**Kick-off: folding crop-spraying drone**

Contract sprayers who treat small, steep or wet plots need an aircraft that goes in the back of a van. We will build a battery-electric, four-rotor spraying drone that folds for transport. We expect to sell 150 a year at a middling price, so cost matters, but not above field life.

Targets:

- Carry 10 litres (10 kg) of spray liquid.
- Hover fully loaded for 0.13 hours on one charge, with a reserve left.
- Full thrust at least 1.7 times take-off weight.
- No more than 17 kg with battery and empty tank, so that two people can lift it.
- Folded, fit a van rack bay 800 mm wide, 550 mm deep and 650 mm high. Loose parts may travel in a bag.
- Ready to fly in ten minutes, by one person with nothing more than a hex key.
- Spray a strip at least 3 m wide at 2 L/min or more, and leave no more than 0.5 litre behind at 10 degrees of tilt.
- Survive a level landing at three times full weight.
- Work outdoors, wet with spray chemicals, and be rinsed daily.

Customers already own chargers for 44.4 V lithium packs, and the aircraft must use such packs.

We are a small aircraft workshop. We have general machining, sheet, tube, welding and assembly work in house. Suppliers within reach offer plastics moulding, casting, extrusion, composites, coatings, rubber, circuit boards and the usual drone and sprayer components.

## Design

**1. What the loads are**

I budget 15 kg with battery, so take-off is 25 kg. Each rotor lifts 25 × 9.81 / 4 = 61 N in hover. At 4,000 rpm against 2,900 in hover, thrust rises by (4,000/2,900)² = 1.9, to 117 N. The rotor stands 431 mm from the arm's pivot, which gives 50 N m. I size the fold for 54 N m, or 125 N at the rotor. A landing at three times weight puts 736 N on four legs, 184 N each.

**2. Large, slow propellers**

The rotors stand 616 mm from the centre and 871 mm apart. Propellers of 762 mm (30 inch) leave 109 mm between them. Ideal hover power is 4 × 61 N × 7.4 m/s = 1.8 kW. At about 55% overall efficiency that is 3.3 kW. Propellers of 24 inch would need a quarter more power and drain 75% of the pack in the required time, against 60%.

Each motor is a bought direct-drive outrunner, rated 2.2 N m and 4.3 N m at peak. The shaft power is 2.2 × 304 rad/s = 670 W in hover and 1.8 kW at full thrust, within its 2.2 kW rating. It needs no reducer. Two 15 × 28 × 7 mm ball bearings carry the shaft.

**3. Arms that hang down, and a joint that thrust closes**

Arms swinging level would overhang the next corner by about 220 mm. Laid fore and aft they would measure 700 mm, against 550 allowed. Laid sideways, two arms on one line would collide unless their hinges stood at different heights. Thrust would also bend such hinges, so any play would let the arm move. I fold the arms down through 88 degrees instead, beside the legs.

- The pivot lies 23 mm below the tube's axis. Thrust presses the socket's head on the fork, on a pad 32 to 41 mm above the pivot. The force is 54 N m / 36.5 mm = 1.5 kN, about 7 MPa on the pad.
- The 8 mm stainless pin runs in two 8 mm polymer bushes, at 1,480 / (2 × 8 × 8) = 12 MPa.
- A spring plunger holds the raised arm up. It sees only droop and landing: 1.35 kg at 0.36 m and 3 g gives 14 N m, or 380 N at its 37.6 mm radius. A ramp pushes it back as the arm rises, so it latches by itself. A pull ring frees it.
- Folded, the arm's own weight holds it on a rubber buffer.

**4. Stiff, light arms**

The tube is carbon, 35 × 31 × 375 mm. Bending at the socket's mouth is 125 N × 395 mm / 1,619 mm³ = 31 MPa, so stiffness governs. The same tube in aluminium would weigh 210 g instead of 120. Slit clamps grip both ends, and a key screw at each end stops the tube turning. The speed controller lies under the motor, behind a finned cover.

**5. Two plates as the backbone**

Two 2 mm aluminium plates, 35 mm apart, hold the forks and enclose the electronics. A fork's moment is 125 N × 0.462 m = 58 N m. Over 37 mm between the plates' middles it becomes 1.56 kN in each. Two 4 mm spring pins per fork in each plate take it, at 98 MPa bearing on the sheet. Spacers at nose and tail keep the compressed top plate from buckling.

**6. Liquid low, battery in the tank's back**

A pack on the deck would reach about 640 mm and cover the hatch. I set it in a well in the tank's roof, and it slides in from the tail. The tank hangs on four screws between the legs. Its floor falls to a sump, at 11 degrees along its length. Inserts sit in blind pockets, so no screw hole can leak.

The 12-cell pack holds 44.4 V × 16 Ah = 710 Wh.

**7. A boom that folds twice, and ties the legs**

The outer nozzles are 2.03 m apart. With one fold per side, a 732 mm wing folded back from 305 mm would reach 427 mm past centre, beyond the 400 mm half-width. Two folds per side put a 172 mm section across the legs and a 560 mm section alongside the arms. Friction joints of 3 N m let a wing give way when it is struck towards its folding side; the other way it meets a stop.

The legs lean out by 137 mm, so landing tries to spread them. The boom is pinned to both cross bars and takes this as a pull: 2 × 184 × 137 / 281 = 180 N. The ground meets the foot caps, about 129 mm outside the hoop's key holes, where the 16 × 1.5 mm tube is weakest: 184 N × 129 mm / 144 mm³ = 165 MPa, if cross bar and skid take no share.

**8. Hoses and cables across moving joints**

A diaphragm pump feeds four 110-015 tips. At 0.3 MPa they pass 4 × 0.59 = 2.4 L/min. The 12 mm suction hose leads to the pump, and 8 mm hoses loop past the boom folds.

Each arm's leads run in one 9 mm sheath, gripped in the fork. It slides through a liner in the socket and stores 45 mm of slack in the tube. Hover takes 3,300 / 44.4 = 74 A. An anti-spark plug isolates the pack.

**How it is made at 150 a year**

- Plates, bay walls, pump plate and tray: laser-cut aluminium, the tray bent, all anodised but the top plate, which is still bare in the model and must be anodised too. No tools to pay for.
- Forks, sockets, mounts, saddles, knuckles and clamps: milled 6061-T6. Inside corners suit the cutter. Die-casting tools would not pay.
- Pivot pins and plungers: turned stainless.
- Leg frames: tube bent and welded in T4, then aged to T6 to recover the weld zones, and powder-coated.
- Tank: rotationally moulded HDPE, the one piece with a mould. It needs draft, even walls and round edges. Neck and outlet boss are spin-welded on.
- Boom: sawn 20 × 1 mm tube, glued and dowelled into its knuckles.
- Bought: motors, speed controllers, propellers, arm tubes, battery, pump, valve, filter, nozzles, flight controller, mast and fittings.

**Order of assembly and service**

1. Pin the forks to the bottom plate, then screw them. Add spacers, battery socket and mast.
2. Build each arm aside and pin it into its fork. The pin's head faces away from the leg, so an arm comes off with the legs on.
3. Clamp and key the leg frames.
4. Fit inserts, neck, boss and tray to the tank, slide it in sideways and hang it. Add valve, filter and pump.
5. Fit the electronics, walls, top plate and hatch.
6. Clamp the boom, then fit wings and hoses.
7. Slide in and strap the battery. Propellers go on last.

The hatch opens the bay for service.

**Check against the brief**

- 10 litres: met by estimate, about 10.9 litres inside.
- 0.13 h hover: met by calculation, 3.3 kW × 0.13 h = 429 of 710 Wh. Hover power is to be tested.
- Thrust 1.7 times weight: 1.9 by calculation on a well-charged pack; to be tested near the end of a charge, when the voltage sags.
- 17 kg: met by estimate, 15 kg; to be weighed.
- Folded size: met, about 690 × 480 × 573 mm over hoses, motors and hatch screws, propellers off.
- Ten minutes with a hex key: to be tested. Sixteen propeller screws take most of it.
- 3 m strip: to be tested.
- 2 L/min: met by calculation, 2.4.
- Residue of 0.5 litre: estimated at 0.3; to be tested.
- Landing: to be tested with a drop. The hoop's 165 MPa lies below the yield of 6061-T6, about 240 MPa; the leg welds and the tank's inserts have still to be worked out.
- Wet, chemicals and rinsing: to be tested.
- 44.4 V packs: met.
- Price: not costed; to be worked out before release.
- Field life: not shown. Fatigue of forks, plates and welds and wear of the bushes have to be worked out, then tested.

Trade-offs and open points:

- Losing one rotor brings the aircraft down. The motor feeds therefore have no fuses. The flight controller must be set to hold it to 5 m/s, to 30 m above the lowest ground around the plot, and inside a fence 75 m from all people, the pilot included. It must also stop all motors within 0.5 s of losing a rotor. In that time three rotors at full thrust can add 3 × 117 / 15 × 0.5 = 11.7 m/s to an empty aircraft and carry it 5.4 m. At 16.7 m/s it can then come down 53 m further on. The remaining 16 m are for braking, wind and position error. The cut-off must be tested before release. Strips 75 m wide beside paths and houses stay unsprayed, and with them some small plots altogether. So does the top of a steep plot, where it rises to nearly 30 m above that lowest ground or higher. The brief asks for just such plots, so this is a miss and stays open: either the buyer allows more than the brief's four rotors, enough to fly on after losing one, or agrees to leave these plots out. That answer isn't in yet.
- The boom must be open before the arms can move.
- The arms' sideways vibration is estimated at 34 to 40 Hz, and empty hover runs near 37 Hz. Propellers must be well balanced, and this needs a test. As hover slows from 2,900 / 60 = 48 Hz to 37 Hz while the tank empties, the arm must also be stiffened sideways before release, at tube and fold, until it lies clear above 48 Hz. This need is missed: reaching 48 Hz alone takes up to (48 / 34)² = 2.0 times the stiffness. The margin above that, the shares of tube and fold, and the added weight have to be worked out.
- The outer nozzles lie 200 mm further out to the side than the propeller discs reach, where drift may be worse. The strip test must measure it; if it is worse, they must move inward.
- About 4 N at a boom tip folds the wing. The right wing folds rearward but the left one forward, so in forward flight the left one doesn't give way to an obstacle. Its joints must be changed before release, to yield rearward too.
- Liquid can slosh in the tank, and calming it is a missed need. A plate wide enough to help can't pass the 50 mm neck hole, so baffles must be moulded in. Their shape has to be worked out, so that they leave the mould, keep room for 10 litres and hold no liquid back.

The model doesn't yet have the stiffer arms, the baffles, the changed left joints or the anodised top plate.

design.py (build123d, millimetres) builds the pieces and their assembly, and ends with product, the parts list, where each made piece names the folder of its shop programs. Its other words: bodies: what moves as one, the first standing still; joins: how the copies of a body hold; joints: a tree, each at 0 in the pose drawn; stops: copies that meet at the end of a range; springs: their two ends; cables: drawn only; order: each copy with the way it comes from, and how far; show: about six seconds of the product at work; beside: lies by the product; carries: the load of its use; yearly: how many are made in a year; spec: the ratings, loads, sizes and flows of such a product; drives: what moves each axis; tools: tool points with their payload; balances: it walks, flies, swims or balances. Part 1 of 3:

FILE: design.py
"""Folding four-rotor crop sprayer, 10 L, folded for transport. The nose is at +x; the boom opens along y."""

from functools import cache
from math import acos, atan2, cos, degrees, hypot, pi, radians, sin, tan

from build123d import *


# Screws
PITCH = {3: 0.5, 4: 0.7, 5: 0.8}
CLEARANCE = {3: 3.4, 4: 4.5, 5: 5.5}
KEY = {3: 2, 4: 2.5, 5: 3}
BUTTON_HEAD = {3: (5.7, 1.65), 4: (7.6, 2.2)}
CAP_HEAD = {4: 7, 5: 8.5}
LOCK_NUT = {5: (8, 4.7, 6.2)}
E_CLIP = {3.2: (7, 0.6), 6: (12, 0.7)}
CLINCH_D = 4.2  # self-clinching standoff M3
PIPE_D, PIPE_PITCH, PIPE_CORE = 20.955, 1.814, 19.15  # G1/2; its core may be 18.63 to 19.17
LEAD_IN = 0.5

# Centre frame
PLATE_T, BOTTOM_Z, BAY_H = 2, 529, 35
BAY_Z = BOTTOM_Z + PLATE_T
TOP_Z = BAY_Z + BAY_H
CORNERS = (-45, 45, 135, 225)  # nose left and right first
SIDES = (0, 180)
WALL_T, WALL_AT, WALL_HALF, WALL_TAB, WALL_TAB_AT, WALL_H = 1, 128, 97, 12, 45, BAY_H - 0.1
PLATE_EDGE, WING_HALF, WING_EDGE, WING_ROOT = 140, 80, 167, 88  # outline from above
SPACER_D, SPACER_AT, SPACER_THREAD, SPACER_EDGE = 6, (58, 160.5), 8, 0.3
END_SPACER_X = 134  # at nose and tail, where thrust would buckle the top plate
OPENING, OPENING_R, HATCH_LAP, HATCH_T, HATCH_HOLE = (196, 140), 20, 12, 2, 4.8
HATCH_SCREW_X, HATCH_SCREW_Y = (-75, -25, 25, 75), (-47, 0, 47)
GASKET_T, GASKET_FITTED, GASKET_INSET = 1.5, 1, 0.3  # foam, squeezed by a third
HATCH_POST = PLATE_T + GASKET_FITTED + HATCH_T
DRAIN_D, DRAIN_AT = 3, (118, 60)  # in the floor, clear of battery and tank

# Arm fold; x runs out along the raised arm from the pivot, z up
PIVOT_R, PIVOT_Z, FOLD = 185, 519, 88
ARM_RISE, STOP_X = 23, -19
FORK_BACK, FORK_HALF, CHEEK_IN, CHEEK_X, CHEEK_R, LOW_CHEEK_Z = -43, 21.5, 15.1, -3.5, 7.5, 26
FORK_FOOT, FORK_TOP = BAY_Z - PIVOT_Z, TOP_Z - PIVOT_Z
FORK_SCREWS = [(x, y) for x in (-37, -25) for y in (-15.5, 15.5)]
FORK_PINS, FORK_THREAD, SPRING_PIN = [(-31, y) for y in (-15.5, 15.5)], 10, (4, 8, 0.8)  # the pins take the arm's moment into the plates
LOOM_D, CABLE_BORE, GLAND_Z, SLIDE_Z = 9, 20, 25, 20.5  # the sheathed arm loom and its way, which passes an XT60 plug
GLAND_GRIP, GLAND_LIP, LINER_T, LINER_BARB = 10, 2, 1, 0.5
LUG_R, HEAD_HALF, HEAD_CORNER, HEAD_CHAMFER = 8, 14, 4, 2
STOP_PAD_Z, STOP_RELIEF = 32, 2  # the socket bears only above the loom
BUFFER, BUFFER_Z = (18, 28, 6), -17
WEB_TOP, WEB_BOTTOM, WEB_CORNER, WEB_TOE = -6, BUFFER_Z - BUFFER[0] / 2, 4, -10
WEB_X = (-LUG_R - BUFFER_Z * cos(radians(FOLD))) / sin(radians(FOLD)) - BUFFER[2]  # the folded arm rests on the buffer's middle
HOOP_RELIEF, HOOP_RELIEF_Z = 1.5, -6.5  # the cheeks step back under the pivot, where the leg hoop's bend passes
BEAK_X, BEAK_Z, RAMP_X, RAMP_ANGLE, RAMP_END, RAMP_UNDER = 4.2, 36, -5.5, 30, 31, 1.5  # the lock's lead-in
CUTTER_R = 5.5  # inside corners
PIN_D, PIN_PLAY, PIN_HEAD, PIN_GROOVE, PIN_END = 8, 0.03, (11, 1.5), 6, 2.3
BUSH_D, BUSH_L, BUSH_FLANGE = 10, 8, (13, 1)
LOCK_AT, LOCK_D, LOCK_PLAY, LOCK_TRAVEL = (-11, 36), 8, 0.04, 6.5  # a greased spring plunger behind the pull ring
LOCK_TAPER, LOCK_DRAW, LOCK_SEATED = 10, 0.45, 1.6  # degrees of the nose, degrees that its hole lies past the stop, mm short of home when it bears
LOCK_TIP, LOCK_TAPER_L, LOCK_CHAMFER = 2.4, 3, 0.6  # the parallel tip can't be cammed out
LOCK_NOSE, LOCK_GUIDE_D, LOCK_STEM_D, LOCK_GROOVE, LOCK_EYE, LOCK_END = 15, 5.5, 4, 3.2, 21, 23.5
LOCK_REAMED, LOCK_DEPTH, LOCK_ROOM_D, LOCK_STEM_HOLE, LOCK_EYE_D = 17, 25, 7.8, 4.1, 2
SPRING_D, SPRING_WIRE, SPRING_COILS, SPRING_FREE = 7.3, 0.7, 8, 22
SPRING_L = LOCK_DEPTH + LOCK_TRAVEL - LOCK_NOSE
RING_D, RING_WIRE = 22, 1.4

# Arm
TUBE_D, TUBE_WALL, TUBE_SEAT = 35, 2, 35.05  # roll-wrapped carbon
SLEEVE_D, SLEEVE_FLOOR, SOCKET_DEPTH, MOUNT_DEPTH = 40, 2, 36, 40
EAR_HALF, EAR_DROP, EAR_SCREW_DROP, EAR_SCREWS, SPOT_D = 8, ARM_RISE + LUG_R, 25, (7, 22), 8
SLIT_W, SLIT_INTO, CLAMP_RELIEF = 1.5, 1.5, 2  # the slits run right through; the mount's jaws are cut free of its floor
KEY_SCREW_AT, KEY_PAD, KEY_PAD_HALF, KEY_HOLE = 20, 21, 3, 3.4
ROTOR_X, MOUNT_SEAT = 431, 56
TUBE_L = ROTOR_X - MOUNT_SEAT
MOUNT_ROOT, MOUNT_TIP, MOUNT_HALF, MOUNT_TOP, MOUNT_UNDER, MOUNT_CORNER = SLEEVE_FLOOR - MOUNT_SEAT, 46, 21, 20.5, -12, 8
SHOULDER_X, SHOULDER_CORNER = -68, 3
POCKET, POCKET_X, POCKET_TOP = (85, 37), -4.5, 16.5
SINK_SCREWS = [(-50.5, -16), (-50.5, 16), (41.5, -14.5), (41.5, 14.5)]
SINK_THREAD, SINK_DRAIN_X = 6, 35.5  # the drain lies lowest when the arm hangs
SINK_T, FIN_H, FIN_T, FIN_PITCH, FIN_COUNT, FIN_X = 2, 5, 1.5, 8, 6, -43
FIN_XS = [FIN_X + k * FIN_PITCH for k in range(FIN_COUNT)]
PHASE_SLOT, PHASE_X, GROMMET_LIP = (9, 18), 26, 1.5
ESC_SIZE, ESC_X = (56, 34, 16), -14

# Motor, on its seat
MOTOR_D, MOTOR_H, MOTOR_PCD, MOTOR_BASE_H, MOTOR_CAP_Z = 100, 46, 40, 7, 38
STATOR_D, STATOR_Z, STATOR_H, SLOTS, POLES, AIR_GAP, MAGNET_T = 90, 13, 18, 36, 40, 0.5, 2.5
SHAFT_D, BEARING_D, BEARING_W, BEARING_Z = 15, 28, 7, (4, 27)  # 6902
PILOT_H, SHAFT_HOLE, HUB_T, CAP_LUG, CAP_LUGS = 4, (6, 8), 10, (2, 7, 4), 6
PROP_PCD, PROP_THREAD, PROP_SCREW_L, PROP_PLATE_T, PROP_HOLE, LOCK_WASHER = 31, 9, 25, 3, 4.2, (7.6, 4.4, 1.8)
PROP_D, PROP_PITCH, PROP_HUB = 762, 267, (44, 14)  # 30 x 10.5 inch, taken off for transport
BLADE = [(12, 30, 11), (45, 38, 8), (90, 58, 6), (140, 66, 5), (220, 56, 4), (300, 41, 3), (360, 26, 2), (PROP_D / 2, 10, 1.2)]  # radius, chord, thickness
PROP_Z = PROP_SCREW_L - LOCK_WASHER[2] - PROP_PLATE_T - PROP_HUB[1]
PROP_FIRST_Y, PROP_ROW_PITCH = -470, 74
PROP_ROWS = [PROP_FIRST_Y - k * PROP_ROW_PITCH for k in range(4)]

# Leg frames, drawn flat: x along the skid, y up the legs
LEG_D, LEG_WALL, BEND_R, LEG_LEAN, LEG_SPLAY = 16, 1.5, 32, 15, 3
FOOT_D, FOOT_L, FOOT_END = 19, 26, 2
SKID_Z, SKID_HALF, LEG_X, COPE = FOOT_D / 2, 214, 141, 4
HOOP_Y, HOOP_Z = 148, BOTTOM_Z - LEG_D / 2
HOOP_H = (HOOP_Z - SKID_Z) / cos(radians(LEG_LEAN))
SKID_Y = HOOP_Y + (HOOP_Z - SKID_Z) * tan(radians(LEG_LEAN))
ARCH_X, ARCH_H, ARCH_ANGLE, ARCH_R = 106, 134, 78, 48
BAR_D, BAR_WALL, BAR_Z = 14, 2, 240
BAR_S = (BAR_Z - SKID_Z) / cos(radians(LEG_LEAN))
BAR_Y = SKID_Y - (BAR_Z - SKID_Z) * tan(radians(LEG_LEAN))
BAR_HALF = LEG_X - BAR_S * tan(radians(LEG_SPLAY))
BAR_COPE, TIE_HEIGHTS, HOOP_KEY_HOLE = 5, (405, 262), 4.2
SADDLE_X, SADDLE_L, SADDLE_HALF, SADDLE_TOP, SADDLE_DROP, SADDLE_SCREW = 72, 20, 17.5, LEG_D / 2 - 0.1, 14.5, 12.5
SADDLE_TOE, SADDLE_TOE_T, SADDLE_SEAT, HANGER_Y = 35, 4, 16.2, 28.5

# Tank
NUT_D, NUT_L, NUT_POCKET, NUT_FLANGE = 5.9, 8, 10, (9, 2)  # inserts set hot into blind moulded pockets, so that no screw hole pierces the wall
TANK_FLOOR, TANK_TOP, TANK_WALL = 331, HOOP_Z - SADDLE_DROP - NUT_FLANGE[1], 3
TANK_HALF, TANK_TAPER, TANK_DRAFT, TANK_EDGE, TANK_BLEND, TANK_SHOULDER, TANK_CROWN = 113, 4, 1.5, 8, 7, 18, 1000
TANK_NEAR, TANK_FAR, CHINE_RISE = -198, 270, 12  # long enough for 10 L and a tenth more of air
RIDGE_HALF, RIDGE_TOP, RIDGE_BACK, RIDGE_R = 50, 522, -161, 14
OUTLET_AT, SUMP_Z, SUMP_HALF, FLOOR_SLOPE = (60, -125), 319, 27, 11  # the floor falls to the outlet from all sides
RAMP_Y, RAMP_TOP = 110, 448
FLUTE_D, FLUTE_L, FLUTE_LEAN = 36, 110, 15  # a flute brings each side wall up to its far hanger, which the flat roof alone wouldn't carry
WELL_Z, WELL_HALF, WELL_END, WELL_R, WELL_DRAFT = 444, 106, 68, 12, 3  # the battery's well, open to the tail
NECK_AT, NECK_HOLE, NECK_BORE, NECK_FLANGE, NECK_D, NECK_PITCH, NECK_H, CAP_DEPTH = (25, 215), 50, 45, (78, 5), 56, 3, 24, 14
NECK_RELIEF, NECK_LEAD, NECK_SPIGOT = (52, 5), 2, 49.8
CAP_GASKET_T, CAP_GASKET_FITTED, VENT_STEM_D = 3, 2.6, 4
OUTLET_HOLE, OUTLET_SPIGOT, OUTLET_FLANGE, OUTLET_D, OUTLET_H = 25, 24.8, (48, 5), 32, 12
DRIVE_HOLE, DRIVE_RIM, O_RING, O_RING_SEAT = (4, 3), 4, (21, 2), (26.2, 1.5)

# Battery
BATTERY, BATTERY_X, BATTERY_EDGE, BATTERY_PLAY = (148, 190, 65), -16.5, 4, (2, 1)  # play beside and above it
TRAY_T, TRAY_BEND, TRAY_MOUTH, TRAY_LIP, TRAY_STOP = 1.5, 2, -76, 12, (170, 40)
TRAY_NUTS, TRAY_SLOT, TRAY_GRID, RAIL_WINDOW = (52, 80), (52, 18), (26, 62, 4, 2), (84, 44, 10)
PAD, PAD_RIM, PAD_R, PAD_T, STOP_PAD = (124, 146), 25, 8, 4, (30, 164)
STRAP_W, STRAP_T, STRAP_SLOT, STRAP_POST, STRAP_Z = 25, 1.5, (4, 27), 12, 28
TRAY_END = BATTERY_X + BATTERY[0] / 2 + PAD_T
TRAY_X, RAIL_END = (TRAY_MOUTH + TRAY_END) / 2, TRAY_END - 2 * TRAY_BEND
RAIL_Y, RAIL_H = BATTERY[1] / 2 + BATTERY_PLAY[0], TRAY_T + PAD_T + BATTERY[2] + BATTERY_PLAY[1]
TRAY_Z = WELL_Z + NUT_FLANGE[1]
BATTERY_Z = TRAY_Z + TRAY_T + PAD_T

# Pump and fittings; z = 0 is the tank's sloping floor
PUMP_PLATE_T, PUMP_PLATE_NUTS = 3, [(-84, -20), (64, -62), (-84, 44), (64, 44)]  # near the tank's walls, where its floor doesn't sag
PUMP_PLATE = [(-92, -84, 6), (-60, -84, 6), (-48, -72, 10), (72, -72, 8), (72, 52, 8), (-58, 52, 10), (-66, 88, 6), (-92, 88, 6)]  # corners and their radii
PUMP_WINDOWS = [((0, -10), (48, 96, 12)), ((-58, 8), (32, 60, 8)), ((50, -10), (16, 80, 7))]  # place and size
PUMP_PLATE_Z = -NUT_FLANGE[1] - PUMP_PLATE_T
PUMP_D, PUMP_Y, PUMP_MOTOR_L, PUMP_HEAD_L, PUMP_FOOT_T, PUMP_PORT = 52, -52, 78, 46, 3, (46, 108)
PUMP_Z = PUMP_PLATE_Z - PUMP_D / 2 - 0.5
PUMP_SCREWS = [(x, y) for x in (-33, 33) for y in (-24, 22)]
METER_AT, METER_SCREW, METER_FOOT_ANGLE, METER_DROP, METER_REACH, METER_INLET = (-73, -58), 17, 45, 50, 44, 20
VALVE_L, VALVE_D, VALVE_STEM_Z, FILTER_D, FILTER_L, FILTER_PORT = 33, 30, -18, 36, 82, (34, -13)
VALVE_Z = SUMP_Z - OUTLET_H
FITTING_D, FITTING_PORT, HOSE_D, SUCTION_D, PUSH_IN = 14, 8, 8, 12, 14  # all ports are push-in

# Boom
BOOM_D, BOOM_WALL, BOOM_SEAT, BOOM_Z = 20, 1, 20.2, 259
BOOM_HALF, INNER_L, OUTER_L, INNER_FOLD, OUTER_FOLD = 305, 172, 560, 90, 86
INNER_NOZZLE, OUTER_NOZZLE = 85, 540
KNUCKLE_W, KNUCKLE_GAP, KNUCKLE_SEAT, KNUCKLE_L, KNUCKLE_KEY, TONGUE_T = 25, 0.1, 17, 37, 28, 8  # the lap inside the joint
KNUCKLE_SHOULDER, KNUCKLE_SLEEVE, KNUCKLE_HOLE = KNUCKLE_W / 2 + KNUCKLE_GAP, 24.6, 5.1
DOWEL_D, DOWEL_L, DOWEL_HOLE = 3, 24, 3.1
DISC_D, DISC_T = 22, 1
DISC_SPRING, DISC_SPRING_CONE, DISC_SPRINGS = (15, 5.2, 0.7), 0.15, 2  # nested; pressed from a cone of 0.55 they give 1.5 kN and 3 N m
SPRING_STACK = DISC_SPRINGS * DISC_SPRING[2] + DISC_SPRING_CONE
TONGUE_Z = DISC_T / 2 + TONGUE_T
CLAMP_L, CLAMP_W, CLAMP_SCREW, CLAMP_SINK, CLAMP_GAP, CLAMP_TOP, BAR_CAP_T = 40, 22, 15, 6, 1.5, 13, 7
CLAMP_SCREWS = (-CLAMP_SCREW, 0, CLAMP_SCREW)  # the middle one pins boom and cross bar together, so that the legs can't spread
NOZZLE_INLET, NOZZLE_DROP = (15, 19), 63
HOSE_TIES = (60, OUTER_NOZZLE - 130)  # they hold the hose on the outer section

# Electronics
BOARD, BOARD_T, BOARD_X, BOARD_HOLE, STANDOFF_H = (72, 124), 2, -58, (31, 26), 8
BOARD_Z = BAY_Z + STANDOFF_H
ARM_PLUG_X, ARM_PLUG_OUT, FEED_AT = 17, 7.5, (-26, 7)
PUMP_PLUG, LINK_PLUG, BOARD_CORNER, BOARD_HOLE_D, FEED_D = (12, -37), (30, 6), 3, 3.2, 5.2
CONTROLLER, CONTROLLER_X, FOAM_T = (53, 41, 16), 12, 3
ANTENNA, RECEIVER, RECEIVER_AT = (50, 14), (40, 24, 12), (20, 52)
MAST_AT, MAST_Z, MAST_D, MAST_L, MAST_PIN, MAST_HALF, MAST_SCREW, MAST_PLATE, MAST_FOLD = (-30, 176), 545, 8, 130, 3, 12, (8, -14.5), (40, 3), 90
PLUG, PLUG_X, PLUG_SCREW, PLUG_FLANGE_T = (17, 32), -115, 22, 7
GROMMET_AT, GROMMET_HOLE, GROMMET_BORE, GROMMET_FLANGE = (-60, 104), 12, 9, 2
AERIAL_AT, AERIAL_D, AERIAL_DROP, AERIAL_SCREW = (-79, 70), 6, 65, 10

UP = (Align.CENTER, Align.CENTER, Align.MIN)
DOWN = (Align.CENTER, Align.CENTER, Align.MAX)


def four(x, y):
    return [(i * x, j * y) for i in (-1, 1) for j in (-1, 1)]


def turned(point, angle):
    x, y = point
    return x * cos(radians(angle)) - y * sin(radians(angle)), x * sin(radians(angle)) + y * cos(radians(angle))


def outline(corners):
    """A polygon; a third number rounds that corner."""
    with BuildSketch() as sketch:
        Polygon(*[c[:2] for c in corners], align=None)
        for x, y, radius in (c for c in corners if len(c) == 3):
            fillet(sketch.vertices().sort_by_distance((x, y, 0))[0], radius)
    return sketch.sketch


def spun(corners, mode=Mode.ADD, at=Plane.XY):
    """Revolves (radius, height) corners about the plane's normal."""
    revolve(at * (Plane.XZ * outline(corners)), Axis(at.origin, at.z_dir), mode=mode)


def rod(d, start, end, mode=Mode.ADD):
    way = Vector(end) - Vector(start)
    add(Solid.make_cylinder(d / 2, way.length, Plane(start, z_dir=way)), mode=mode)


def bore(d, start, end):
    rod(d, start, end, Mode.SUBTRACT)


def lead_in(d, mouth, inward):
    add(Solid.make_cone(d / 2 + LEAD_IN, d / 2, LEAD_IN, Plane(mouth, z_dir=inward)), mode=Mode.SUBTRACT)


def tap_depths(m, thread):
    """Core diameter and drilled depth under a blind thread."""
    return m - PITCH[m], thread + 3 * PITCH[m]


def tapped(m, mouth, inward, thread):
    core, depth = tap_depths(m, thread)
    bore(m, mouth, Vector(mouth) + Vector(inward) * thread)
    bore(core, mouth, Vector(mouth) + Vector(inward) * depth)


def across(x):
    return Plane.YZ.offset(x)


def sideways(y):
    return Plane.XZ.offset(-y)


# ---------------------------------------------------------------- centre frame

def plate_outline(tip):
    """Square with a wing on each side over the legs; the corners reach out to tip, as narrow as the forks, so that a finger finds the pull ring."""
    edge = lambda x, side: turned((PIVOT_R + x, side * (FORK_HALF + 1)), 45)
    corner = [(*edge(tip, -1), 2), (*edge(tip, 1), 2)]
    if tip > STOP_X:
        corner = [(*edge(STOP_X, -1), 4), *corner, (*edge(STOP_X, 1), 4)]
    quarter = [(PLATE_EDGE, WING_HALF, 10), *corner, (WING_ROOT, PLATE_EDGE, 4), (WING_HALF, WING_EDGE, 6)]
    half = quarter + [(-x, y, r) for x, y, r in reversed(quarter)]
    return outline(half + [(-x, -y, r) for x, y, r in half])


HATCH_SCREWS = [(side * (OPENING[0] + HATCH_LAP) / 2, y) for side in (-1, 1) for y in HATCH_SCREW_Y] + [(x, side * (OPENING[1] + HATCH_LAP) / 2) for side in (-1, 1) for x in HATCH_SCREW_X]
SPACERS = four(*SPACER_AT) + [(-END_SPACER_X, 0), (END_SPACER_X, 0)]
FORK_HOLES = [turned((PIVOT_R + x, y), a) for a in CORNERS for x, y in FORK_SCREWS]
PIN_HOLES = [turned((PIVOT_R + x, y), a) for a in CORNERS for x, y in FORK_PINS]
SADDLE_HOLES = [hole for y in (-SADDLE_SCREW, 0, SADDLE_SCREW) for hole in four(SADDLE_X, HOOP_Y + y)]
MAST_HOLES = [(MAST_AT[0] + side * MAST_SCREW[0], MAST_AT[1] + MAST_SCREW[1]) for side in (-1, 1)]
GROMMET_HOLES = [(GROMMET_AT[0], side * GROMMET_AT[1]) for side in (-1, 1)]
BOARD_HOLES = [(BOARD_X + x, y) for x, y in four(*BOARD_HOLE)]
PLUG_HOLES = [(PLUG_X, y) for y in (-PLUG_SCREW, PLUG_SCREW)]


def frame_plate(tip):
    with BuildSketch() as sketch:
        add(plate_outline(tip))
        with Locations(FORK_HOLES):
            Circle(CLEARANCE[4] / 2, mode=Mode.SUBTRACT)
        with Locations(SPACERS):
            Circle(CLEARANCE[3] / 2, mode=Mode.SUBTRACT)
        with Locations(PIN_HOLES):
            Circle(SPRING_PIN[0] / 2, mode=Mode.SUBTRACT)
    return sketch.sketch


def make_bottom_plate():
    with BuildPart() as plate:
        with BuildSketch():
            add(frame_plate(STOP_X - 1))
            with Locations(SADDLE_HOLES):
                Circle(CLEARANCE[4] / 2, mode=Mode.SUBTRACT)
            with Locations(BOARD_HOLES):
                Circle(CLINCH_D / 2, mode=Mode.SUBTRACT)
            with PolarLocations(WALL_AT, 4), Locations((0, -WALL_TAB_AT), (0, WALL_TAB_AT)):
                SlotOverall(WALL_TAB + 2, WALL_T + 0.6, rotation=90, mode=Mode.SUBTRACT)
            with Locations(four(*DRAIN_AT)):
                Circle(DRAIN_D / 2, mode=Mode.SUBTRACT)
            with Locations(PLUG_HOLES + MAST_HOLES):
                Circle(CLEARANCE[3] / 2, mode=Mode.SUBTRACT)
            with Locations((PLUG_X, 0)):
                RectangleRounded(PLUG[0] + 1, PLUG[1] + 1, 1, mode=Mode.SUBTRACT)
            with Locations(GROMMET_HOLES):
                Circle(GROMMET_HOLE / 2, mode=Mode.SUBTRACT)
        extrude(amount=PLATE_T)
    return plate.part


def make_top_plate():
    with BuildPart() as plate:
        with BuildSketch():
            add(frame_plate(LUG_R))
            RectangleRounded(*OPENING, OPENING_R, mode=Mode.SUBTRACT)
            with Locations(HATCH_SCREWS):
                Circle(CLINCH_D / 2, mode=Mode.SUBTRACT)
        extrude(amount=PLATE_T)
    return plate.part


def make_bay_wall():
    """Its tabs stand in slots of the bottom plate; a bead of sealant closes it to both plates and to the forks."""
    with BuildPart() as wall:
        with BuildSketch():
            Rectangle(2 * WALL_HALF, WALL_H)
            with Locations((-WALL_TAB_AT, -WALL_H / 2), (WALL_TAB_AT, -WALL_H / 2)):
                RectangleRounded(WALL_TAB, 2 * PLATE_T - 0.2, 0.5)
        extrude(amount=WALL_T)
    return wall.part


def hatch_outline(lap):
    with BuildSketch() as sketch:
        RectangleRounded(OPENING[0] + 2 * lap, OPENING[1] + 2 * lap, OPENING_R + lap)
        with Locations(HATCH_SCREWS):
            Circle(HATCH_HOLE / 2, mode=Mode.SUBTRACT)
    return sketch.sketch


def make_hatch():
    """Its screws seat on their standoffs, which set the gasket's squeeze."""
    with BuildPart() as hatch:
        extrude(hatch_outline(HATCH_LAP), amount=HATCH_T)
    return hatch.part


def make_hatch_gasket():
    with BuildPart() as gasket:
        with BuildSketch():
            add(hatch_outline(HATCH_LAP - GASKET_INSET))
            RectangleRounded(*OPENING, OPENING_R, mode=Mode.SUBTRACT)
        extrude(amount=GASKET_T)
    return gasket.part


def make_spacer():
    with BuildPart() as spacer:
        Cylinder(SPACER_D / 2, BAY_H, align=UP)
        chamfer(spacer.edges().filter_by(GeomType.CIRCLE), SPACER_EDGE)
        tapped(3, (0, 0, 0), (0, 0, 1), SPACER_THREAD)
        tapped(3, (0, 0, BAY_H), (0, 0, -1), SPACER_THREAD)
    return spacer.part


# ---------------------------------------------------------------- arm fold

LOCK_HOLE = turned(LOCK_AT, LOCK_DRAW)


def fork_profile():
    with BuildSketch() as sketch:
        add(outline([(FORK_BACK, FORK_FOOT), (STOP_X, FORK_FOOT), (STOP_X, WEB_BOTTOM, WEB_CORNER), (WEB_TOE, WEB_BOTTOM), turned((CHEEK_R, 0), -40), (CHEEK_X, 0),
                     (CHEEK_X, BEAK_Z, CUTTER_R), (BEAK_X, BEAK_Z, 1), (BEAK_X, FORK_TOP, 3), (FORK_BACK, FORK_TOP)]))
        Circle(CHEEK_R)
        fillet(sketch.vertices().sort_by_distance((CHEEK_X, CHEEK_R, 0))[0], CUTTER_R)
    return sketch.sketch


def fork_slot():
    """Seen along the arm: the room between the cheeks, open over the low one."""
    side, top = FORK_HALF + 2 * CUTTER_R, FORK_TOP + 2 * CUTTER_R
    return outline([(-CHEEK_IN, WEB_TOP, CUTTER_R), (CHEEK_IN, WEB_TOP, CUTTER_R), (CHEEK_IN, LOW_CHEEK_Z), (side, LOW_CHEEK_Z), (side, top), (-CHEEK_IN, top)])


RAMP_TIP = (RAMP_X - RAMP_UNDER, RAMP_UNDER * tan(radians(RAMP_ANGLE)) - CHEEK_IN)


def make_hinge_fork():
    """Thrust presses the socket on the face at STOP_X. The tall cheek's ramp pushes the lock back until it snaps into its hole; the web carries the buffer."""
    (tip_x, tip_y), high = RAMP_TIP, CHEEK_R - RAMP_TIP[0]
    wide, pin_d, pin_l = high * tan(radians(RAMP_ANGLE)), *SPRING_PIN[:2]
    with BuildPart() as fork:
        extrude(Plane.XZ * fork_profile(), amount=FORK_HALF, both=True)
        extrude(across(STOP_X) * fork_slot(), amount=30, dir=(1, 0, 0), mode=Mode.SUBTRACT)
        with BuildSketch(across(WEB_X)):
            Rectangle(2 * CHEEK_IN, -2 * WEB_BOTTOM)
        extrude(amount=30, mode=Mode.SUBTRACT)
        with Locations([(0, side * FORK_HALF, HOOP_RELIEF_Z) for side in (-1, 1)]):
            Box(-2 * FORK_BACK, 2 * HOOP_RELIEF, -WEB_BOTTOM, align=DOWN, mode=Mode.SUBTRACT)
        extrude(Plane.XY.offset(RAMP_END) * outline([RAMP_TIP, (CHEEK_R, tip_y - wide), (CHEEK_R, tip_y + wide)]), amount=FORK_TOP - RAMP_END, mode=Mode.SUBTRACT)
        spun([(0, 0), (wide, high), (0, high)], Mode.SUBTRACT, Plane((tip_x, tip_y, RAMP_END), z_dir=(1, 0, 0)))
        bore(CABLE_BORE, (FORK_BACK, 0, GLAND_Z), (STOP_X, 0, GLAND_Z))
        bore(PIN_D, (0, -FORK_HALF, 0), (0, FORK_HALF, 0))
        for side in (-1, 1):
            lead_in(PIN_D, (0, side * FORK_HALF, 0), (0, -side, 0))
        bore(LOCK_D, (LOCK_HOLE[0], -FORK_HALF, LOCK_HOLE[1]), (LOCK_HOLE[0], 0, LOCK_HOLE[1]))
        for z, inward in ((FORK_FOOT, 1), (FORK_TOP, -1)):
            for x, y in FORK_SCREWS:
                tapped(4, (x, y, z), (0, 0, inward), FORK_THREAD)
            for x, y in FORK_PINS:
                bore(pin_d, (x, y, z), (x, y, z + inward * pin_l))
    return fork.part


def make_arm_buffer():
    """Rubber of 80 Shore A: it takes the fall of an arm that is let go."""
    with BuildPart() as buffer:
        with BuildSketch():
            RectangleRounded(*BUFFER[:2], 1)
        extrude(amount=BUFFER[2])
    return buffer.part


def make_loom_gland():
    """Split along one side. It seals the bay and grips the loom, which bends over its bell mouth; z = 0 lies on the fork's back."""
    r, grip, length = CABLE_BORE / 2, LOOM_D / 2, STOP_X - FORK_BACK - LEAD_IN
    with BuildPart() as gland:
        spun([(grip, -GLAND_LIP), (r + GLAND_LIP, -GLAND_LIP, 0.5), (r + GLAND_LIP, 0), (r + 0.2, 0), (r + 0.2, length - 1), (r - 0.3, length), (r - 1.2, length), (grip, GLAND_GRIP + 5, 15)])
    return gland.part


def sleeve_section(half):
    """The tube's sleeve, with a rib of that half width under it and a pad at its side for the key screw's thread."""
    r = SLEEVE_D / 2
    x, y = turned((r, 0), degrees(atan2(KEY_PAD_HALF, KEY_PAD) + acos(r / hypot(KEY_PAD, KEY_PAD_HALF))))
    with BuildSketch() as sketch:
        Circle(r)
        Rectangle(2 * half, EAR_DROP, align=(Align.CENTER, Align.MAX))
        fillet([v for v in sketch.vertices() if abs(abs(v.X) - half) < 0.01 and v.Y > -r], CUTTER_R)
        Polygon((0, 0), (-x, y), (-KEY_PAD, KEY_PAD_HALF), (-KEY_PAD, -KEY_PAD_HALF), (-x, -y), align=None)
    return sketch.sketch


def tube_clamp(mouth, inward, depth, z, slit_top):
    """Cuts the tube's seat, the slit, two clamp screws and the screw that clocks the tube."""
    at = lambda along: mouth + inward * along
    bore(TUBE_SEAT, (mouth, 0, z), (at(depth), 0, z))
    lead_in(TUBE_SEAT, (mouth, 0, z), (inward, 0, 0))
    ends, foot = (mouth, at(2 * depth)), z - EAR_DROP
    extrude(Plane.XZ * outline([(ends[0], foot), (ends[1], foot), (ends[1], slit_top), (ends[0], slit_top)]), amount=SLIT_W / 2, both=True, mode=Mode.SUBTRACT)
    for along in EAR_SCREWS:
        x, low = at(along), z - EAR_SCREW_DROP
        bore(4, (x, 0, low), (x, SLEEVE_D / 2, low))
        bore(CLEARANCE[4], (x, 0, low), (x, -SLEEVE_D / 2, low))
        bore(SPOT_D, (x, -EAR_HALF, low), (x, -SLEEVE_D / 2, low))
    x = at(depth - KEY_SCREW_AT)
    bore(3, (x, 0, z), (x, -KEY_PAD, z))


SOCKET_SLIT, MOUNT_SLIT = SLIDE_Z - CABLE_BORE / 2 + SLIT_INTO, SLIT_INTO - TUBE_D / 2


def socket_profile():
    """The head from the side: it falls from the stop face to the pivot lug, and its chamfer passes under the top plate."""
    heel, brow = ARM_RISE - SLEEVE_D / 2, ARM_RISE + SLEEVE_D / 2 - HEAD_CHAMFER
    with BuildSketch() as sketch:
        Polygon((STOP_X, heel), turned((LUG_R, 0), -120), (0, -LUG_R), (SOCKET_DEPTH, -LUG_R), (SOCKET_DEPTH, brow + LUG_R), (STOP_X + LUG_R, brow + LUG_R), (STOP_X, brow), align=None)
        Circle(LUG_R)
    return sketch.sketch


def head_section():
    top = ARM_RISE + SLEEVE_D / 2
    return outline([(-HEAD_HALF, -LUG_R), (HEAD_HALF, -LUG_R), (HEAD_HALF, top, HEAD_CORNER), (-HEAD_HALF, top, HEAD_CORNER)])


def make_arm_socket():
    x, z = LOCK_AT
    with BuildPart() as socket:
        extrude(across(LUG_R) * Pos(0, ARM_RISE) * sleeve_section(EAR_HALF), amount=SOCKET_DEPTH - LUG_R, dir=(1, 0, 0))
        extrude(across(-SLEEVE_FLOOR) * Pos(0, ARM_RISE) * sleeve_section(HEAD_HALF), amount=LUG_R + SLEEVE_FLOOR, dir=(1, 0, 0))
        extrude(across(STOP_X) * head_section(), amount=-SLEEVE_FLOOR - STOP_X, dir=(1, 0, 0))
        extrude(Plane.XZ * socket_profile(), amount=SLEEVE_D, both=True, mode=Mode.INTERSECT)
        with Locations((STOP_X, 0, STOP_PAD_Z)):
            Box(2 * STOP_RELIEF, SLEEVE_D, SLEEVE_D, align=DOWN, mode=Mode.SUBTRACT)
        tube_clamp(SOCKET_DEPTH, -1, SOCKET_DEPTH, ARM_RISE, SOCKET_SLIT)
        bore(CABLE_BORE, (STOP_X, 0, SLIDE_Z), (0, 0, SLIDE_Z))
        bore(BUSH_D, (0, -SLEEVE_D, 0), (0, SLEEVE_D, 0))
        bore(LOCK_D, (x, -HEAD_HALF, z), (x, LOCK_REAMED - HEAD_HALF, z))
        bore(LOCK_ROOM_D, (x, -HEAD_HALF, z), (x, LOCK_DEPTH - HEAD_HALF, z))
        bore(LOCK_STEM_HOLE, (x, 0, z), (x, HEAD_HALF, z))
        lead_in(BUSH_D, (0, -HEAD_HALF, 0), (0, 1, 0))
        lead_in(LOCK_D, (x, -HEAD_HALF, z), (0, 1, 0))
    return socket.part


def pin_profile():
    r, end, groove = (PIN_D - PIN_PLAY) / 2, 2 * FORK_HALF + PIN_END, 2 * FORK_HALF + 0.1
    head_r, head_t, width = PIN_HEAD[0] / 2, PIN_HEAD[1], E_CLIP[PIN_GROOVE][1] + 0.1
    return [(head_r, -head_t), (head_r, 0), (r, 0), (r, groove), (PIN_GROOVE / 2, groove), (PIN_GROOVE / 2, groove + width), (r, groove + width), (r, end - LEAD_IN), (r - LEAD_IN, end)]


def make_pivot_pin():
    corners = pin_profile()
    with BuildPart() as pin:
        spun([(0, corners[0][1]), *corners, (0, corners[-1][1])])
    return pin.part


def plunger_profile():
    """From the nose, whose taper draws the raised arm onto its stop; z is 0 in the middle of the socket's head. The guide's end stops the pull."""
    r, guide, stem, neck = (LOCK_D - LOCK_PLAY) / 2, LOCK_GUIDE_D / 2, LOCK_STEM_D / 2, LOCK_GROOVE / 2
    tip, step, width = -HEAD_HALF - LOCK_TRAVEL, LOCK_DEPTH - HEAD_HALF - LOCK_TRAVEL, E_CLIP[LOCK_GROOVE][1] + 0.1
    pilot = r - LOCK_TAPER_L * tan(radians(LOCK_TAPER))
    return [(pilot - LOCK_CHAMFER * tan(radians(RAMP_ANGLE)), tip), (pilot, tip + LOCK_CHAMFER), (pilot, tip + LOCK_TIP), (r, tip + LOCK_TIP + LOCK_TAPER_L),
            (r, tip + LOCK_NOSE), (guide, tip + LOCK_NOSE), (guide, step), (stem, step), (stem, HEAD_HALF - 0.1), (neck, HEAD_HALF - 0.1),
            (neck, HEAD_HALF - 0.1 + width), (stem, HEAD_HALF - 0.1 + width), (stem, LOCK_END - LEAD_IN), (stem - LEAD_IN, LOCK_END)]


def make_lock_plunger():
    corners = plunger_profile()
    with BuildPart() as plunger:
        spun([(0, corners[0][1]), *corners, (0, corners[-1][1])])
        bore(LOCK_EYE_D, (-LOCK_D, 0, LOCK_EYE), (LOCK_D, 0, LOCK_EYE))
    return plunger.part


def make_lock_spring():
    with BuildPart() as spring:
        Cylinder(SPRING_D / 2, SPRING_L, align=UP)
        Hole(SPRING_D / 2 - SPRING_WIRE)
    return spring.part


def make_pull_ring():
    with BuildPart() as ring:
        Torus(RING_D / 2, RING_WIRE / 2)
    return ring.part


def make_pivot_bush():
    d, t = BUSH_FLANGE
    with BuildPart() as bush:
        spun([(PIN_D / 2 + 0.01, t), (d / 2, t), (d / 2, 0), (BUSH_D / 2 + 0.02, 0), (BUSH_D / 2 + 0.02, t + LEAD_IN - BUSH_L), (BUSH_D / 2 - 0.3, t - BUSH_L), (PIN_D / 2 + 0.01, t - BUSH_L)])
    return bush.part


# ---------------------------------------------------------------- arm

def keyed_tube(d, wall, length, keys, sides):
    """Along x from 0, with a hole on those sides at each screw or dowel that clocks it."""
    with BuildPart() as tube:
        with BuildSketch(Plane.YZ):
            Circle(d / 2)
            Circle(d / 2 - wall, mode=Mode.SUBTRACT)
        extrude(amount=length)
        for x in keys:
            for side in sides:
                bore(KEY_HOLE, (x, 0, 0), Vector(x, 0, 0) + Vector(side) * d)
    return tube.part


ARM_KEYS = ((KEY_SCREW_AT, TUBE_L - KEY_SCREW_AT), [(0, -1, 0)])


def make_arm_tube():
    return keyed_tube(TUBE_D, TUBE_WALL, TUBE_L, *ARM_KEYS)


MOTOR_SCREWS = [turned((MOTOR_PCD / 2, 0), a) for a in CORNERS]


def mount_outline():
    return outline([(MOUNT_ROOT, -MOUNT_HALF), (MOUNT_TIP, -MOUNT_HALF, MOUNT_CORNER), (MOUNT_TIP, MOUNT_HALF, MOUNT_CORNER), (MOUNT_ROOT, MOUNT_HALF)])


def mount_shoulder():
    """Seen along the arm: the body's upper half, which runs on over the sleeve."""
    return outline([(-SLEEVE_D / 2, 0), (SLEEVE_D / 2, 0), (MOUNT_HALF, KEY_PAD_HALF), (MOUNT_HALF, MOUNT_TOP, SHOULDER_CORNER), (-MOUNT_HALF, MOUNT_TOP, SHOULDER_CORNER), (-MOUNT_HALF, KEY_PAD_HALF)])


def mount_pocket():
    with BuildSketch() as sketch, Locations((POCKET_X, 0)):
        RectangleRounded(*POCKET, MOUNT_CORNER + 0.5)
    return sketch.sketch


def phase_slot(wider=0):
    with BuildSketch() as sketch, Locations((PHASE_X, 0)):
        SlotOverall(PHASE_SLOT[1] + 2 * wider, PHASE_SLOT[0] + 2 * wider, rotation=90)
    return sketch.sketch


def make_motor_mount():
    """Origin where the rotor's axis crosses the arm's. The speed controller lies in the pocket underneath."""
    mouth = -MOUNT_SEAT - MOUNT_DEPTH
    with BuildPart() as mount:
        extrude(Plane.XY.offset(MOUNT_UNDER) * mount_outline(), amount=MOUNT_TOP - MOUNT_UNDER)
        extrude(across(mouth) * sleeve_section(EAR_HALF), amount=MOUNT_ROOT - mouth, dir=(1, 0, 0))
        extrude(across(SHOULDER_X) * mount_shoulder(), amount=MOUNT_ROOT - SHOULDER_X, dir=(1, 0, 0))
        extrude(Plane.XY.offset(MOUNT_UNDER) * mount_pocket(), amount=POCKET_TOP - MOUNT_UNDER, mode=Mode.SUBTRACT)
        with Locations((-MOUNT_SEAT, 0, MOUNT_UNDER)):
            Box(2 * CLAMP_RELIEF, SLEEVE_D, SLEEVE_D, align=DOWN, mode=Mode.SUBTRACT)
        tube_clamp(mouth, 1, MOUNT_DEPTH, 0, MOUNT_SLIT)
        bore(CABLE_BORE, (-MOUNT_SEAT, 0, 0), (POCKET_X, 0, 0))
        for x, y in MOTOR_SCREWS:
            bore(CLEARANCE[4], (x, y, POCKET_TOP), (x, y, MOUNT_TOP))
        for x, y in SINK_SCREWS:
            tapped(3, (x, y, MOUNT_UNDER), (0, 0, 1), SINK_THREAD)
    return mount.part


def make_heat_sink():
    """Closes the mount's pocket; z = 0 is its joint face."""
    with BuildPart() as sink:
        extrude(mount_outline(), amount=-SINK_T)
        with Locations([(x, 0, -SINK_T) for x in FIN_XS]):
            Box(FIN_T, 2 * MOUNT_HALF, FIN_H, align=DOWN)
        with BuildSketch():
            with Locations(SINK_SCREWS):
                Circle(CLEARANCE[3] / 2)
            with Locations((SINK_DRAIN_X, 0)):
                Circle(CLEARANCE[3] / 2)
            add(phase_slot())
        extrude(amount=-SINK_T, mode=Mode.SUBTRACT)
    return sink.part


def make_phase_grommet():
    """In the heat sink's coordinates."""
    with BuildPart() as grommet:
        extrude(phase_slot(), amount=-SINK_T)
        extrude(phase_slot(GROMMET_LIP), amount=GROMMET_LIP)
        extrude(Plane.XY.offset(-SINK_T) * phase_slot(GROMMET_LIP), amount=-GROMMET_LIP)
        extrude(phase_slot(-GROMMET_LIP), amount=2 * SINK_T, both=True, mode=Mode.SUBTRACT)
    return grommet.part


def cable_liner(length):
    """The loom slides in it. Its flange lies on the floor of the tube's seat, and its four fingers snap out behind."""
    r, inner = CABLE_BORE / 2, CABLE_BORE / 2 - LINER_T
    with BuildPart() as liner:
        spun([(inner, 1, 0.5), (r + 1.5, 1), (r + 1.5, 0), (r, 0), (r, -length), (r + LINER_BARB, -length), (r - 0.1, -length - 1.5), (inner, -length - 1.5, 0.6)])
        with PolarLocations(r, 4, 45), Locations((0, 0, 5 - length)):
            Box(4, 1.5, 8, align=DOWN, mode=Mode.SUBTRACT)
    return liner.part


def make_socket_liner():
    return cable_liner(-STOP_X - STOP_RELIEF)


def make_mount_liner():
    return cable_liner(MOUNT_SEAT + POCKET_X - POCKET[0] / 2)


def make_speed_controller():
    with BuildPart() as controller:
        Box(*ESC_SIZE, align=UP)
        fillet(controller.edges().filter_by(Axis.Z), 5)
    return controller.part


def make_motor_base():
    r, seat = MOTOR_D / 2 - 1, BEARING_D / 2
    low, high = BEARING_Z
    with BuildPart() as base:
        spun([(seat, 0), (r - 5, 0), (r, 3), (r, MOTOR_BASE_H), (r - 2, MOTOR_BASE_H), (r - 6, 2), (24, 2), (24, 9), (seat + 3, 9), (seat + 3, high + BEARING_W), (seat, high + BEARING_W),
              (seat, high), (seat - 1.5, high), (seat - 1.5, low + BEARING_W), (seat, low + BEARING_W)])
        with BuildSketch(), PolarLocations(34, 8, 22.5):
            SlotOverall(17, 12, rotation=90)
        extrude(amount=2, mode=Mode.SUBTRACT)
        for x, y in MOTOR_SCREWS:
            bore(4, (x, y, 0), (x, y, 8))
    return base.part


def make_motor_stator():
    """Wound teeth on a spoked carrier."""
    with BuildPart() as stator:
        with BuildSketch(Plane.XY.offset(STATOR_Z)):
            Circle(STATOR_D / 2)
            with PolarLocations(STATOR_D / 2 - 4, SLOTS):
                Rectangle(12, 1.6, mode=Mode.SUBTRACT)
            with PolarLocations(25, 6):
                SlotOverall(19, 11, rotation=90, mode=Mode.SUBTRACT)
            Circle(BEARING_D / 2 + 3, mode=Mode.SUBTRACT)
        extrude(amount=STATOR_H)
    return stator.part


def make_motor_bearing():
    with BuildPart() as bearing:
        Cylinder(BEARING_D / 2, BEARING_W, align=UP)
        Hole(SHAFT_D / 2 + 0.02)
        for z in (0, BEARING_W):
            spun([(9.5, z - 0.4), (12, z - 0.4), (12, z + 0.4), (9.5, z + 0.4)], Mode.SUBTRACT)
    return bearing.part


def make_motor_bell():
    inner = STATOR_D / 2 + AIR_GAP
    with BuildPart() as bell:
        spun([(inner + MAGNET_T, MOTOR_BASE_H + 1), (MOTOR_D / 2, MOTOR_BASE_H + 1), (MOTOR_D / 2, MOTOR_CAP_Z), (inner + MAGNET_T, MOTOR_CAP_Z)])
        with PolarLocations(inner, POLES), Locations((0, 0, STATOR_Z)):
            Box(MAGNET_T + 0.2, 5.5, STATOR_H, align=(Align.MIN, Align.CENTER, Align.MIN))
    return bell.part


PROP_SCREWS = [turned((PROP_PCD / 2, 0), a) for a in CORNERS]


def make_motor_cap():
    """The bell's top, with the propeller's seat."""
    r, shaft, hub = MOTOR_D / 2 + 1, SHAFT_D / 2, PROP_HUB[0] / 2
    with BuildPart() as cap:
        spun([(shaft, MOTOR_H - HUB_T), (hub - 2, MOTOR_H - HUB_T), (hub, MOTOR_H - 5), (r - 5, MOTOR_H - 5), (r - 3, MOTOR_CAP_Z), (r, MOTOR_CAP_Z), (r, MOTOR_H - 4.5),
              (r - 3, MOTOR_H - 3), (hub + 0.5, MOTOR_H - 2.5), (hub, MOTOR_H), (shaft, MOTOR_H)])
        with PolarLocations(r, CAP_LUGS), Locations((0, 0, MOTOR_CAP_Z)):
            Box(*CAP_LUG, align=UP)
        for x, y in PROP_SCREWS:
            bore(4, (x, y, MOTOR_H), (x, y, MOTOR_H - PROP_THREAD))
    return cap.part


def make_motor_shaft():
    """With its collar; its bright end centres the propeller."""
    r, hole, low, high, end = SHAFT_D / 2, SHAFT_HOLE[0] / 2, BEARING_Z[0] - 0.05, BEARING_Z[1] + BEARING_W, MOTOR_H + PILOT_H
    with BuildPart() as shaft:
        spun([(0, 1), (9, 1), (9, low), (r, low), (r, high), (9, high), (9, MOTOR_H - HUB_T), (r, MOTOR_H - HUB_T), (r, end - 1), (r - 1, end), (hole, end), (hole, end - SHAFT_HOLE[1]), (0, end - SHAFT_HOLE[1])])
    return shaft.part


@cache
def make_propeller_ccw():
    """Lifts when it turns anticlockwise, seen from above."""
    hub_d, hub_h = PROP_HUB
    sections = []
    for r, chord, thick in BLADE:
        pitch = min(degrees(atan2(PROP_PITCH, 2 * pi * r)), r / 4)
        rise = max(hub_h / 2, 2 + hypot(chord / 2 * sin(radians(pitch)), thick / 2))
        sections.append(across(r) * Pos(0, rise) * Rot(0, 0, pitch) * Face(Wire(Edge.make_ellipse(chord / 2, thick / 2))))
    with BuildPart() as propeller:
        blade = loft(sections)
        add(blade.rotate(Axis.Z, 180))
        Cylinder(hub_d / 2, hub_h, align=UP)
        Hole(SHAFT_D / 2 + 0.03)
        with Locations(PROP_SCREWS):
            Hole(PROP_HOLE / 2)
    return propeller.part


def make_propeller_cw():
    return mirror(make_propeller_ccw(), Plane.XZ)


def make_propeller_plate():
    with BuildPart() as plate:
        Cylinder(PROP_HUB[0] / 2, PROP_PLATE_T, align=UP)
        chamfer(plate.edges().group_by(Axis.Z)[-1], LEAD_IN)
        Hole(SHAFT_D / 2)
        with Locations(PROP_SCREWS):
            Hole(PROP_HOLE / 2)
    return plate.part


# ---------------------------------------------------------------- leg frames

def bent_tube(corners, radii):
    with BuildPart() as tube:
        with BuildLine() as path:
            FilletPolyline(*corners, radius=radii)
        with BuildSketch(Plane(path.line @ 0, z_dir=path.line % 0)):
            Circle(LEG_D / 2)
            Circle(LEG_D / 2 - LEG_WALL, mode=Mode.SUBTRACT)
        sweep()
    return tube.part


def leg_x(height):
    return LEG_X - height * tan(radians(LEG_SPLAY))


HOOP_PATH = [(-leg_x(COPE), COPE), (-leg_x(HOOP_H), HOOP_H), (leg_x(HOOP_H), HOOP_H), (leg_x(COPE), COPE)]
ARCH_TOP_X = ARCH_X - ARCH_H / tan(radians(ARCH_ANGLE))
SKID_PATH = [(-SKID_HALF, 0), (-ARCH_X, 0), (-ARCH_TOP_X, ARCH_H), (ARCH_TOP_X, ARCH_H), (ARCH_X, 0), (SKID_HALF, 0)]
HOOP_BENDS, SKID_BENDS = [BEND_R, BEND_R], [BEND_R, ARCH_R, ARCH_R, BEND_R]
LEG_UP = (0, cos(radians(LEG_LEAN)), sin(radians(LEG_LEAN)))  # plumb, in the leaning frame


def make_leg_hoop():
    """Its ends are coped to the skid. The saddles' key screws pass through its top; their holes vent it while it is welded."""
    with BuildPart() as hoop:
        add(bent_tube(HOOP_PATH, HOOP_BENDS))
        bore(LEG_D, (-SKID_HALF, 0, 0), (SKID_HALF, 0, 0))
        for x in (-SADDLE_X, SADDLE_X):
            at = Vector(x, HOOP_H, 0)
            bore(HOOP_KEY_HOLE, at - Vector(LEG_UP) * LEG_D, at + Vector(LEG_UP) * LEG_D)
    return hoop.part


def make_skid():
    return bent_tube(SKID_PATH, SKID_BENDS)


def leg_axis(side):
    """A point on that leg beside the cross bar, and the way up the leg."""
    return Vector(side * BAR_HALF, 0, 0), Vector(-side * sin(radians(LEG_SPLAY)), cos(radians(LEG_SPLAY)), 0)


def make_cross_bar():
    with BuildPart() as bar:
        with BuildSketch(Plane.YZ):
            Circle(BAR_D / 2)
            Circle(BAR_D / 2 - BAR_WALL, mode=Mode.SUBTRACT)
        extrude(amount=BAR_HALF - BAR_COPE, both=True)
        for side in (-1, 1):
            at, way = leg_axis(side)
            bore(LEG_D, at - way * BAR_D, at + way * BAR_D)
        for x in CLAMP_SCREWS:
            at = Vector(x, 0, 0)
            bore(CLEARANCE[4], at - Vector(LEG_UP) * BAR_D, at + Vector(LEG_UP) * BAR_D)
    return bar.part


def make_foot_cap():
    with BuildPart() as cap:
        spun([(0, -FOOT_END), (FOOT_D / 2, -FOOT_END, 1.5), (FOOT_D / 2, FOOT_L), (LEG_D / 2 - 0.3, FOOT_L), (LEG_D / 2 - 0.3, 0), (0, 0)])
    return cap.part

def saddle_profile():
    with BuildSketch() as sketch:
        add(outline([(-SADDLE_HALF, -SADDLE_DROP, 2), (SADDLE_TOE, -SADDLE_DROP), (SADDLE_TOE, SADDLE_TOE_T - SADDLE_DROP, 1), (SADDLE_HALF, SADDLE_TOE_T - SADDLE_DROP, CUTTER_R), (SADDLE_HALF, SADDLE_TOP), (-SADDLE_HALF, SADDLE_TOP)]))
        with Locations((0, (SADDLE_SEAT - LEG_D) / 2)):
            Circle(SADDLE_SEAT / 2, mode=Mode.SUBTRACT)
            Rectangle(SADDLE_SEAT, LEG_D, align=(Align.CENTER, Align.MIN), mode=Mode.SUBTRACT)
    return sketch.sketch


def make_leg_saddle():
    """Draws the hoop against the bottom plate and keys it with the middle screw; the tank hangs from its toe."""
    with BuildPart() as saddle:
        extrude(Plane.YZ * saddle_profile(), amount=SADDLE_L / 2, both=True)
        for y in (-SADDLE_SCREW, 0, SADDLE_SCREW):
            bore(4, (0, y, SADDLE_TOP), (0, y, -SADDLE_DROP))
        bore(CLEARANCE[5], (0, HANGER_Y, 0), (0, HANGER_Y, -SADDLE_DROP))
    return saddle.part


# ---------------------------------------------------------------- tank

def floor_z(y):
    return SUMP_Z + (y - OUTLET_AT[1] - SUMP_HALF) * tan(radians(FLOOR_SLOPE))


def tank_half(z):
    return TANK_HALF - (z - TANK_FLOOR) * tan(radians(TANK_TAPER))


def tank_profiles():
    """From the front and from the side, both TANK_EDGE under the skin."""
    (x, y), top, chine, before, above = OUTLET_AT, tank_half(TANK_TOP), TANK_FLOOR + CHINE_RISE, TANK_NEAR - 10, RIDGE_TOP + 20
    front = [(-top, TANK_TOP, TANK_SHOULDER), (-TANK_HALF, TANK_FLOOR), (x - SUMP_HALF, SUMP_Z), (x + SUMP_HALF, SUMP_Z), (tank_half(chine), chine), (top, TANK_TOP, TANK_SHOULDER)]
    side = [(before, TANK_FLOOR + 2.5), (y - SUMP_HALF, SUMP_Z), (y + SUMP_HALF, SUMP_Z), (RAMP_Y, floor_z(RAMP_Y), 40), (TANK_FAR, RAMP_TOP, 25),
            (TANK_FAR - (above - RAMP_TOP) * tan(radians(TANK_DRAFT)), above), (before, above)]
    return [offset(outline(corners), -TANK_EDGE, kind=Kind.INTERSECTION, mode=Mode.PRIVATE) for corners in (front, side)]


@cache
def tank_core():
    """The tank's form, TANK_EDGE under its skin, drafted to leave its mould along z. The hollow wall ahead of the battery lets the air out of the near head."""
    (front, side), deck, reach, hollow = tank_profiles(), TANK_TOP - TANK_EDGE, 2 * TANK_FAR, TANK_EDGE + TANK_BLEND
    high, well_h = RIDGE_TOP - SUMP_Z, RIDGE_TOP - WELL_Z
    flare = TANK_EDGE + well_h * tan(radians(WELL_DRAFT))
    flute_x = SADDLE_X + NUT_FLANGE[0] / 2 + FLUTE_D / 2 / cos(radians(FLUTE_LEAN))
    crown = lambda z: TANK_CROWN - TANK_EDGE - (z - TANK_FLOOR) * tan(radians(TANK_DRAFT))
    with BuildPart() as well:
        with BuildSketch(-Plane.XY.offset(RIDGE_TOP - TANK_EDGE)), Locations((WELL_END + flare, 0)):
            RectangleRounded(3 * TANK_HALF, 2 * (WELL_HALF + flare), WELL_R + flare, align=(Align.MAX, Align.CENTER))
        extrude(amount=well_h, taper=WELL_DRAFT)
        fillet(well.edges().group_by(Axis.Z)[0], hollow)
    with BuildPart() as core:
        extrude(Plane.XZ * front, amount=reach, both=True)
        with BuildSketch(Plane.XY.offset(deck)), Locations((0, RIDGE_BACK - TANK_EDGE)):
            RectangleRounded(2 * (RIDGE_HALF - TANK_EDGE), 2 * RIDGE_HALF, RIDGE_R - TANK_EDGE, align=(Align.CENTER, Align.MAX))
        extrude(amount=RIDGE_TOP - TANK_TOP, taper=TANK_TAPER)
        fillet(core.faces().filter_by(Plane.XY).sort_by()[-2].inner_wires()[0].edges(), hollow)
        extrude(Plane.YZ * side, amount=TANK_HALF, both=True, mode=Mode.INTERSECT)
        with Locations((0, TANK_NEAR + TANK_CROWN, SUMP_Z)):
            Cone(crown(SUMP_Z), crown(RIDGE_TOP), high, rotation=(0, 0, 90), align=UP, mode=Mode.INTERSECT)
        add(well.part, mode=Mode.SUBTRACT)
        for hand in (-1, 1):
            at, down = Vector(hand * flute_x, HOOP_Y + HANGER_Y, deck), Vector(hand * sin(radians(FLUTE_LEAN)), 0, -cos(radians(FLUTE_LEAN)))
            bore(FLUTE_D, at - down * FLUTE_D, at + down * FLUTE_L)
    return core.part


BED = Pos(0, 0, floor_z(0)) * Rot(FLOOR_SLOPE, 0, 0)
WELL_NUTS = [(TRAY_X + x, y) for x, y in four(*TRAY_NUTS)]
TANK_NUTS = [  # z points out of the tank
    *[Pos(x, y, TANK_TOP) for x, y in four(SADDLE_X, HOOP_Y + HANGER_Y)],
    *[Pos(x, y, WELL_Z) for x, y in WELL_NUTS],
    *[BED * Pos(x, y) * Rot(180, 0, 0) for x, y in PUMP_PLATE_NUTS],
]
TANK_HOLES = [(OUTLET_HOLE, (*OUTLET_AT, SUMP_Z), (0, 0, 1)), (NECK_HOLE, (*NECK_AT, TANK_TOP), (0, 0, -1))]  # diameter, place, way in


@cache
def tank_body(depth):
    """What lies deeper than that under the moulded skin, with a blind pocket round each insert."""
    body, corner = offset(tank_core(), TANK_EDGE - depth), (NUT_D / 2 + depth, -NUT_POCKET - depth)
    with BuildPart() as solid:
        add(body)
        for place in TANK_NUTS:
            spun([(0, 0), (0, corner[1]), (*corner, depth) if depth else corner, (corner[0], 0)], Mode.SUBTRACT, Plane(place))
    return solid.part


def make_tank():
    skin, room = tank_body(0), tank_body(TANK_WALL)
    with BuildPart() as tank:
        add(skin)
        add(room, mode=Mode.SUBTRACT)
        for d, at, way in TANK_HOLES:
            bore(d, Vector(at) - Vector(way), Vector(at) + Vector(way) * (TANK_WALL + 1))
    return tank.part


def drive_holes(flange):
    """Where the spin welder's two pins grip a flange."""
    return [(side * (flange[0] / 2 - DRIVE_RIM), 0, flange[1]) for side in (-1, 1)]


def make_filler_neck():
    """Spin-welded into the tank; M56 x 3 for the cap."""
    (flange_d, flange_t), (relief_d, relief_w), spigot = NECK_FLANGE, NECK_RELIEF, NECK_SPIGOT / 2
    with BuildPart() as neck:
        spun([(NECK_BORE / 2, -TANK_WALL), (spigot, -TANK_WALL), (spigot, 0), (flange_d / 2, 0), (flange_d / 2, flange_t), (relief_d / 2, flange_t), (relief_d / 2, flange_t + relief_w),
              (NECK_D / 2, flange_t + relief_w), (NECK_D / 2, NECK_H - NECK_LEAD), (NECK_D / 2 - NECK_LEAD, NECK_H), (NECK_BORE / 2, NECK_H)])
        for x, y, z in drive_holes(NECK_FLANGE):
            bore(DRIVE_HOLE[0], (x, y, z), (x, y, z - DRIVE_HOLE[1]))
    return neck.part


def make_tank_cap():
    """z = 0 presses its gasket on the neck's rim; two vent holes lie over its valve."""
    r, stem = NECK_D / 2, VENT_STEM_D / 2
    with BuildPart() as cap:
        spun([(stem, 0), (r, 0), (r, -CAP_DEPTH), (r + 4, -CAP_DEPTH), (r + 4, 3, 2), (stem, 3)])
        with PolarLocations(r + 4, 12), Locations((0, 0, -CAP_DEPTH)):
            Cylinder(1.5, CAP_DEPTH, align=UP)
        with Locations((-4, 0), (4, 0)):
            Hole(1)
    return cap.part


def make_cap_gasket():
    """Rubber of 50 Shore A, captive behind the cap's thread."""
    with BuildPart() as gasket:
        Cylinder(NECK_D / 2, CAP_GASKET_T, align=DOWN)
        Hole(NECK_BORE / 2)
    return gasket.part
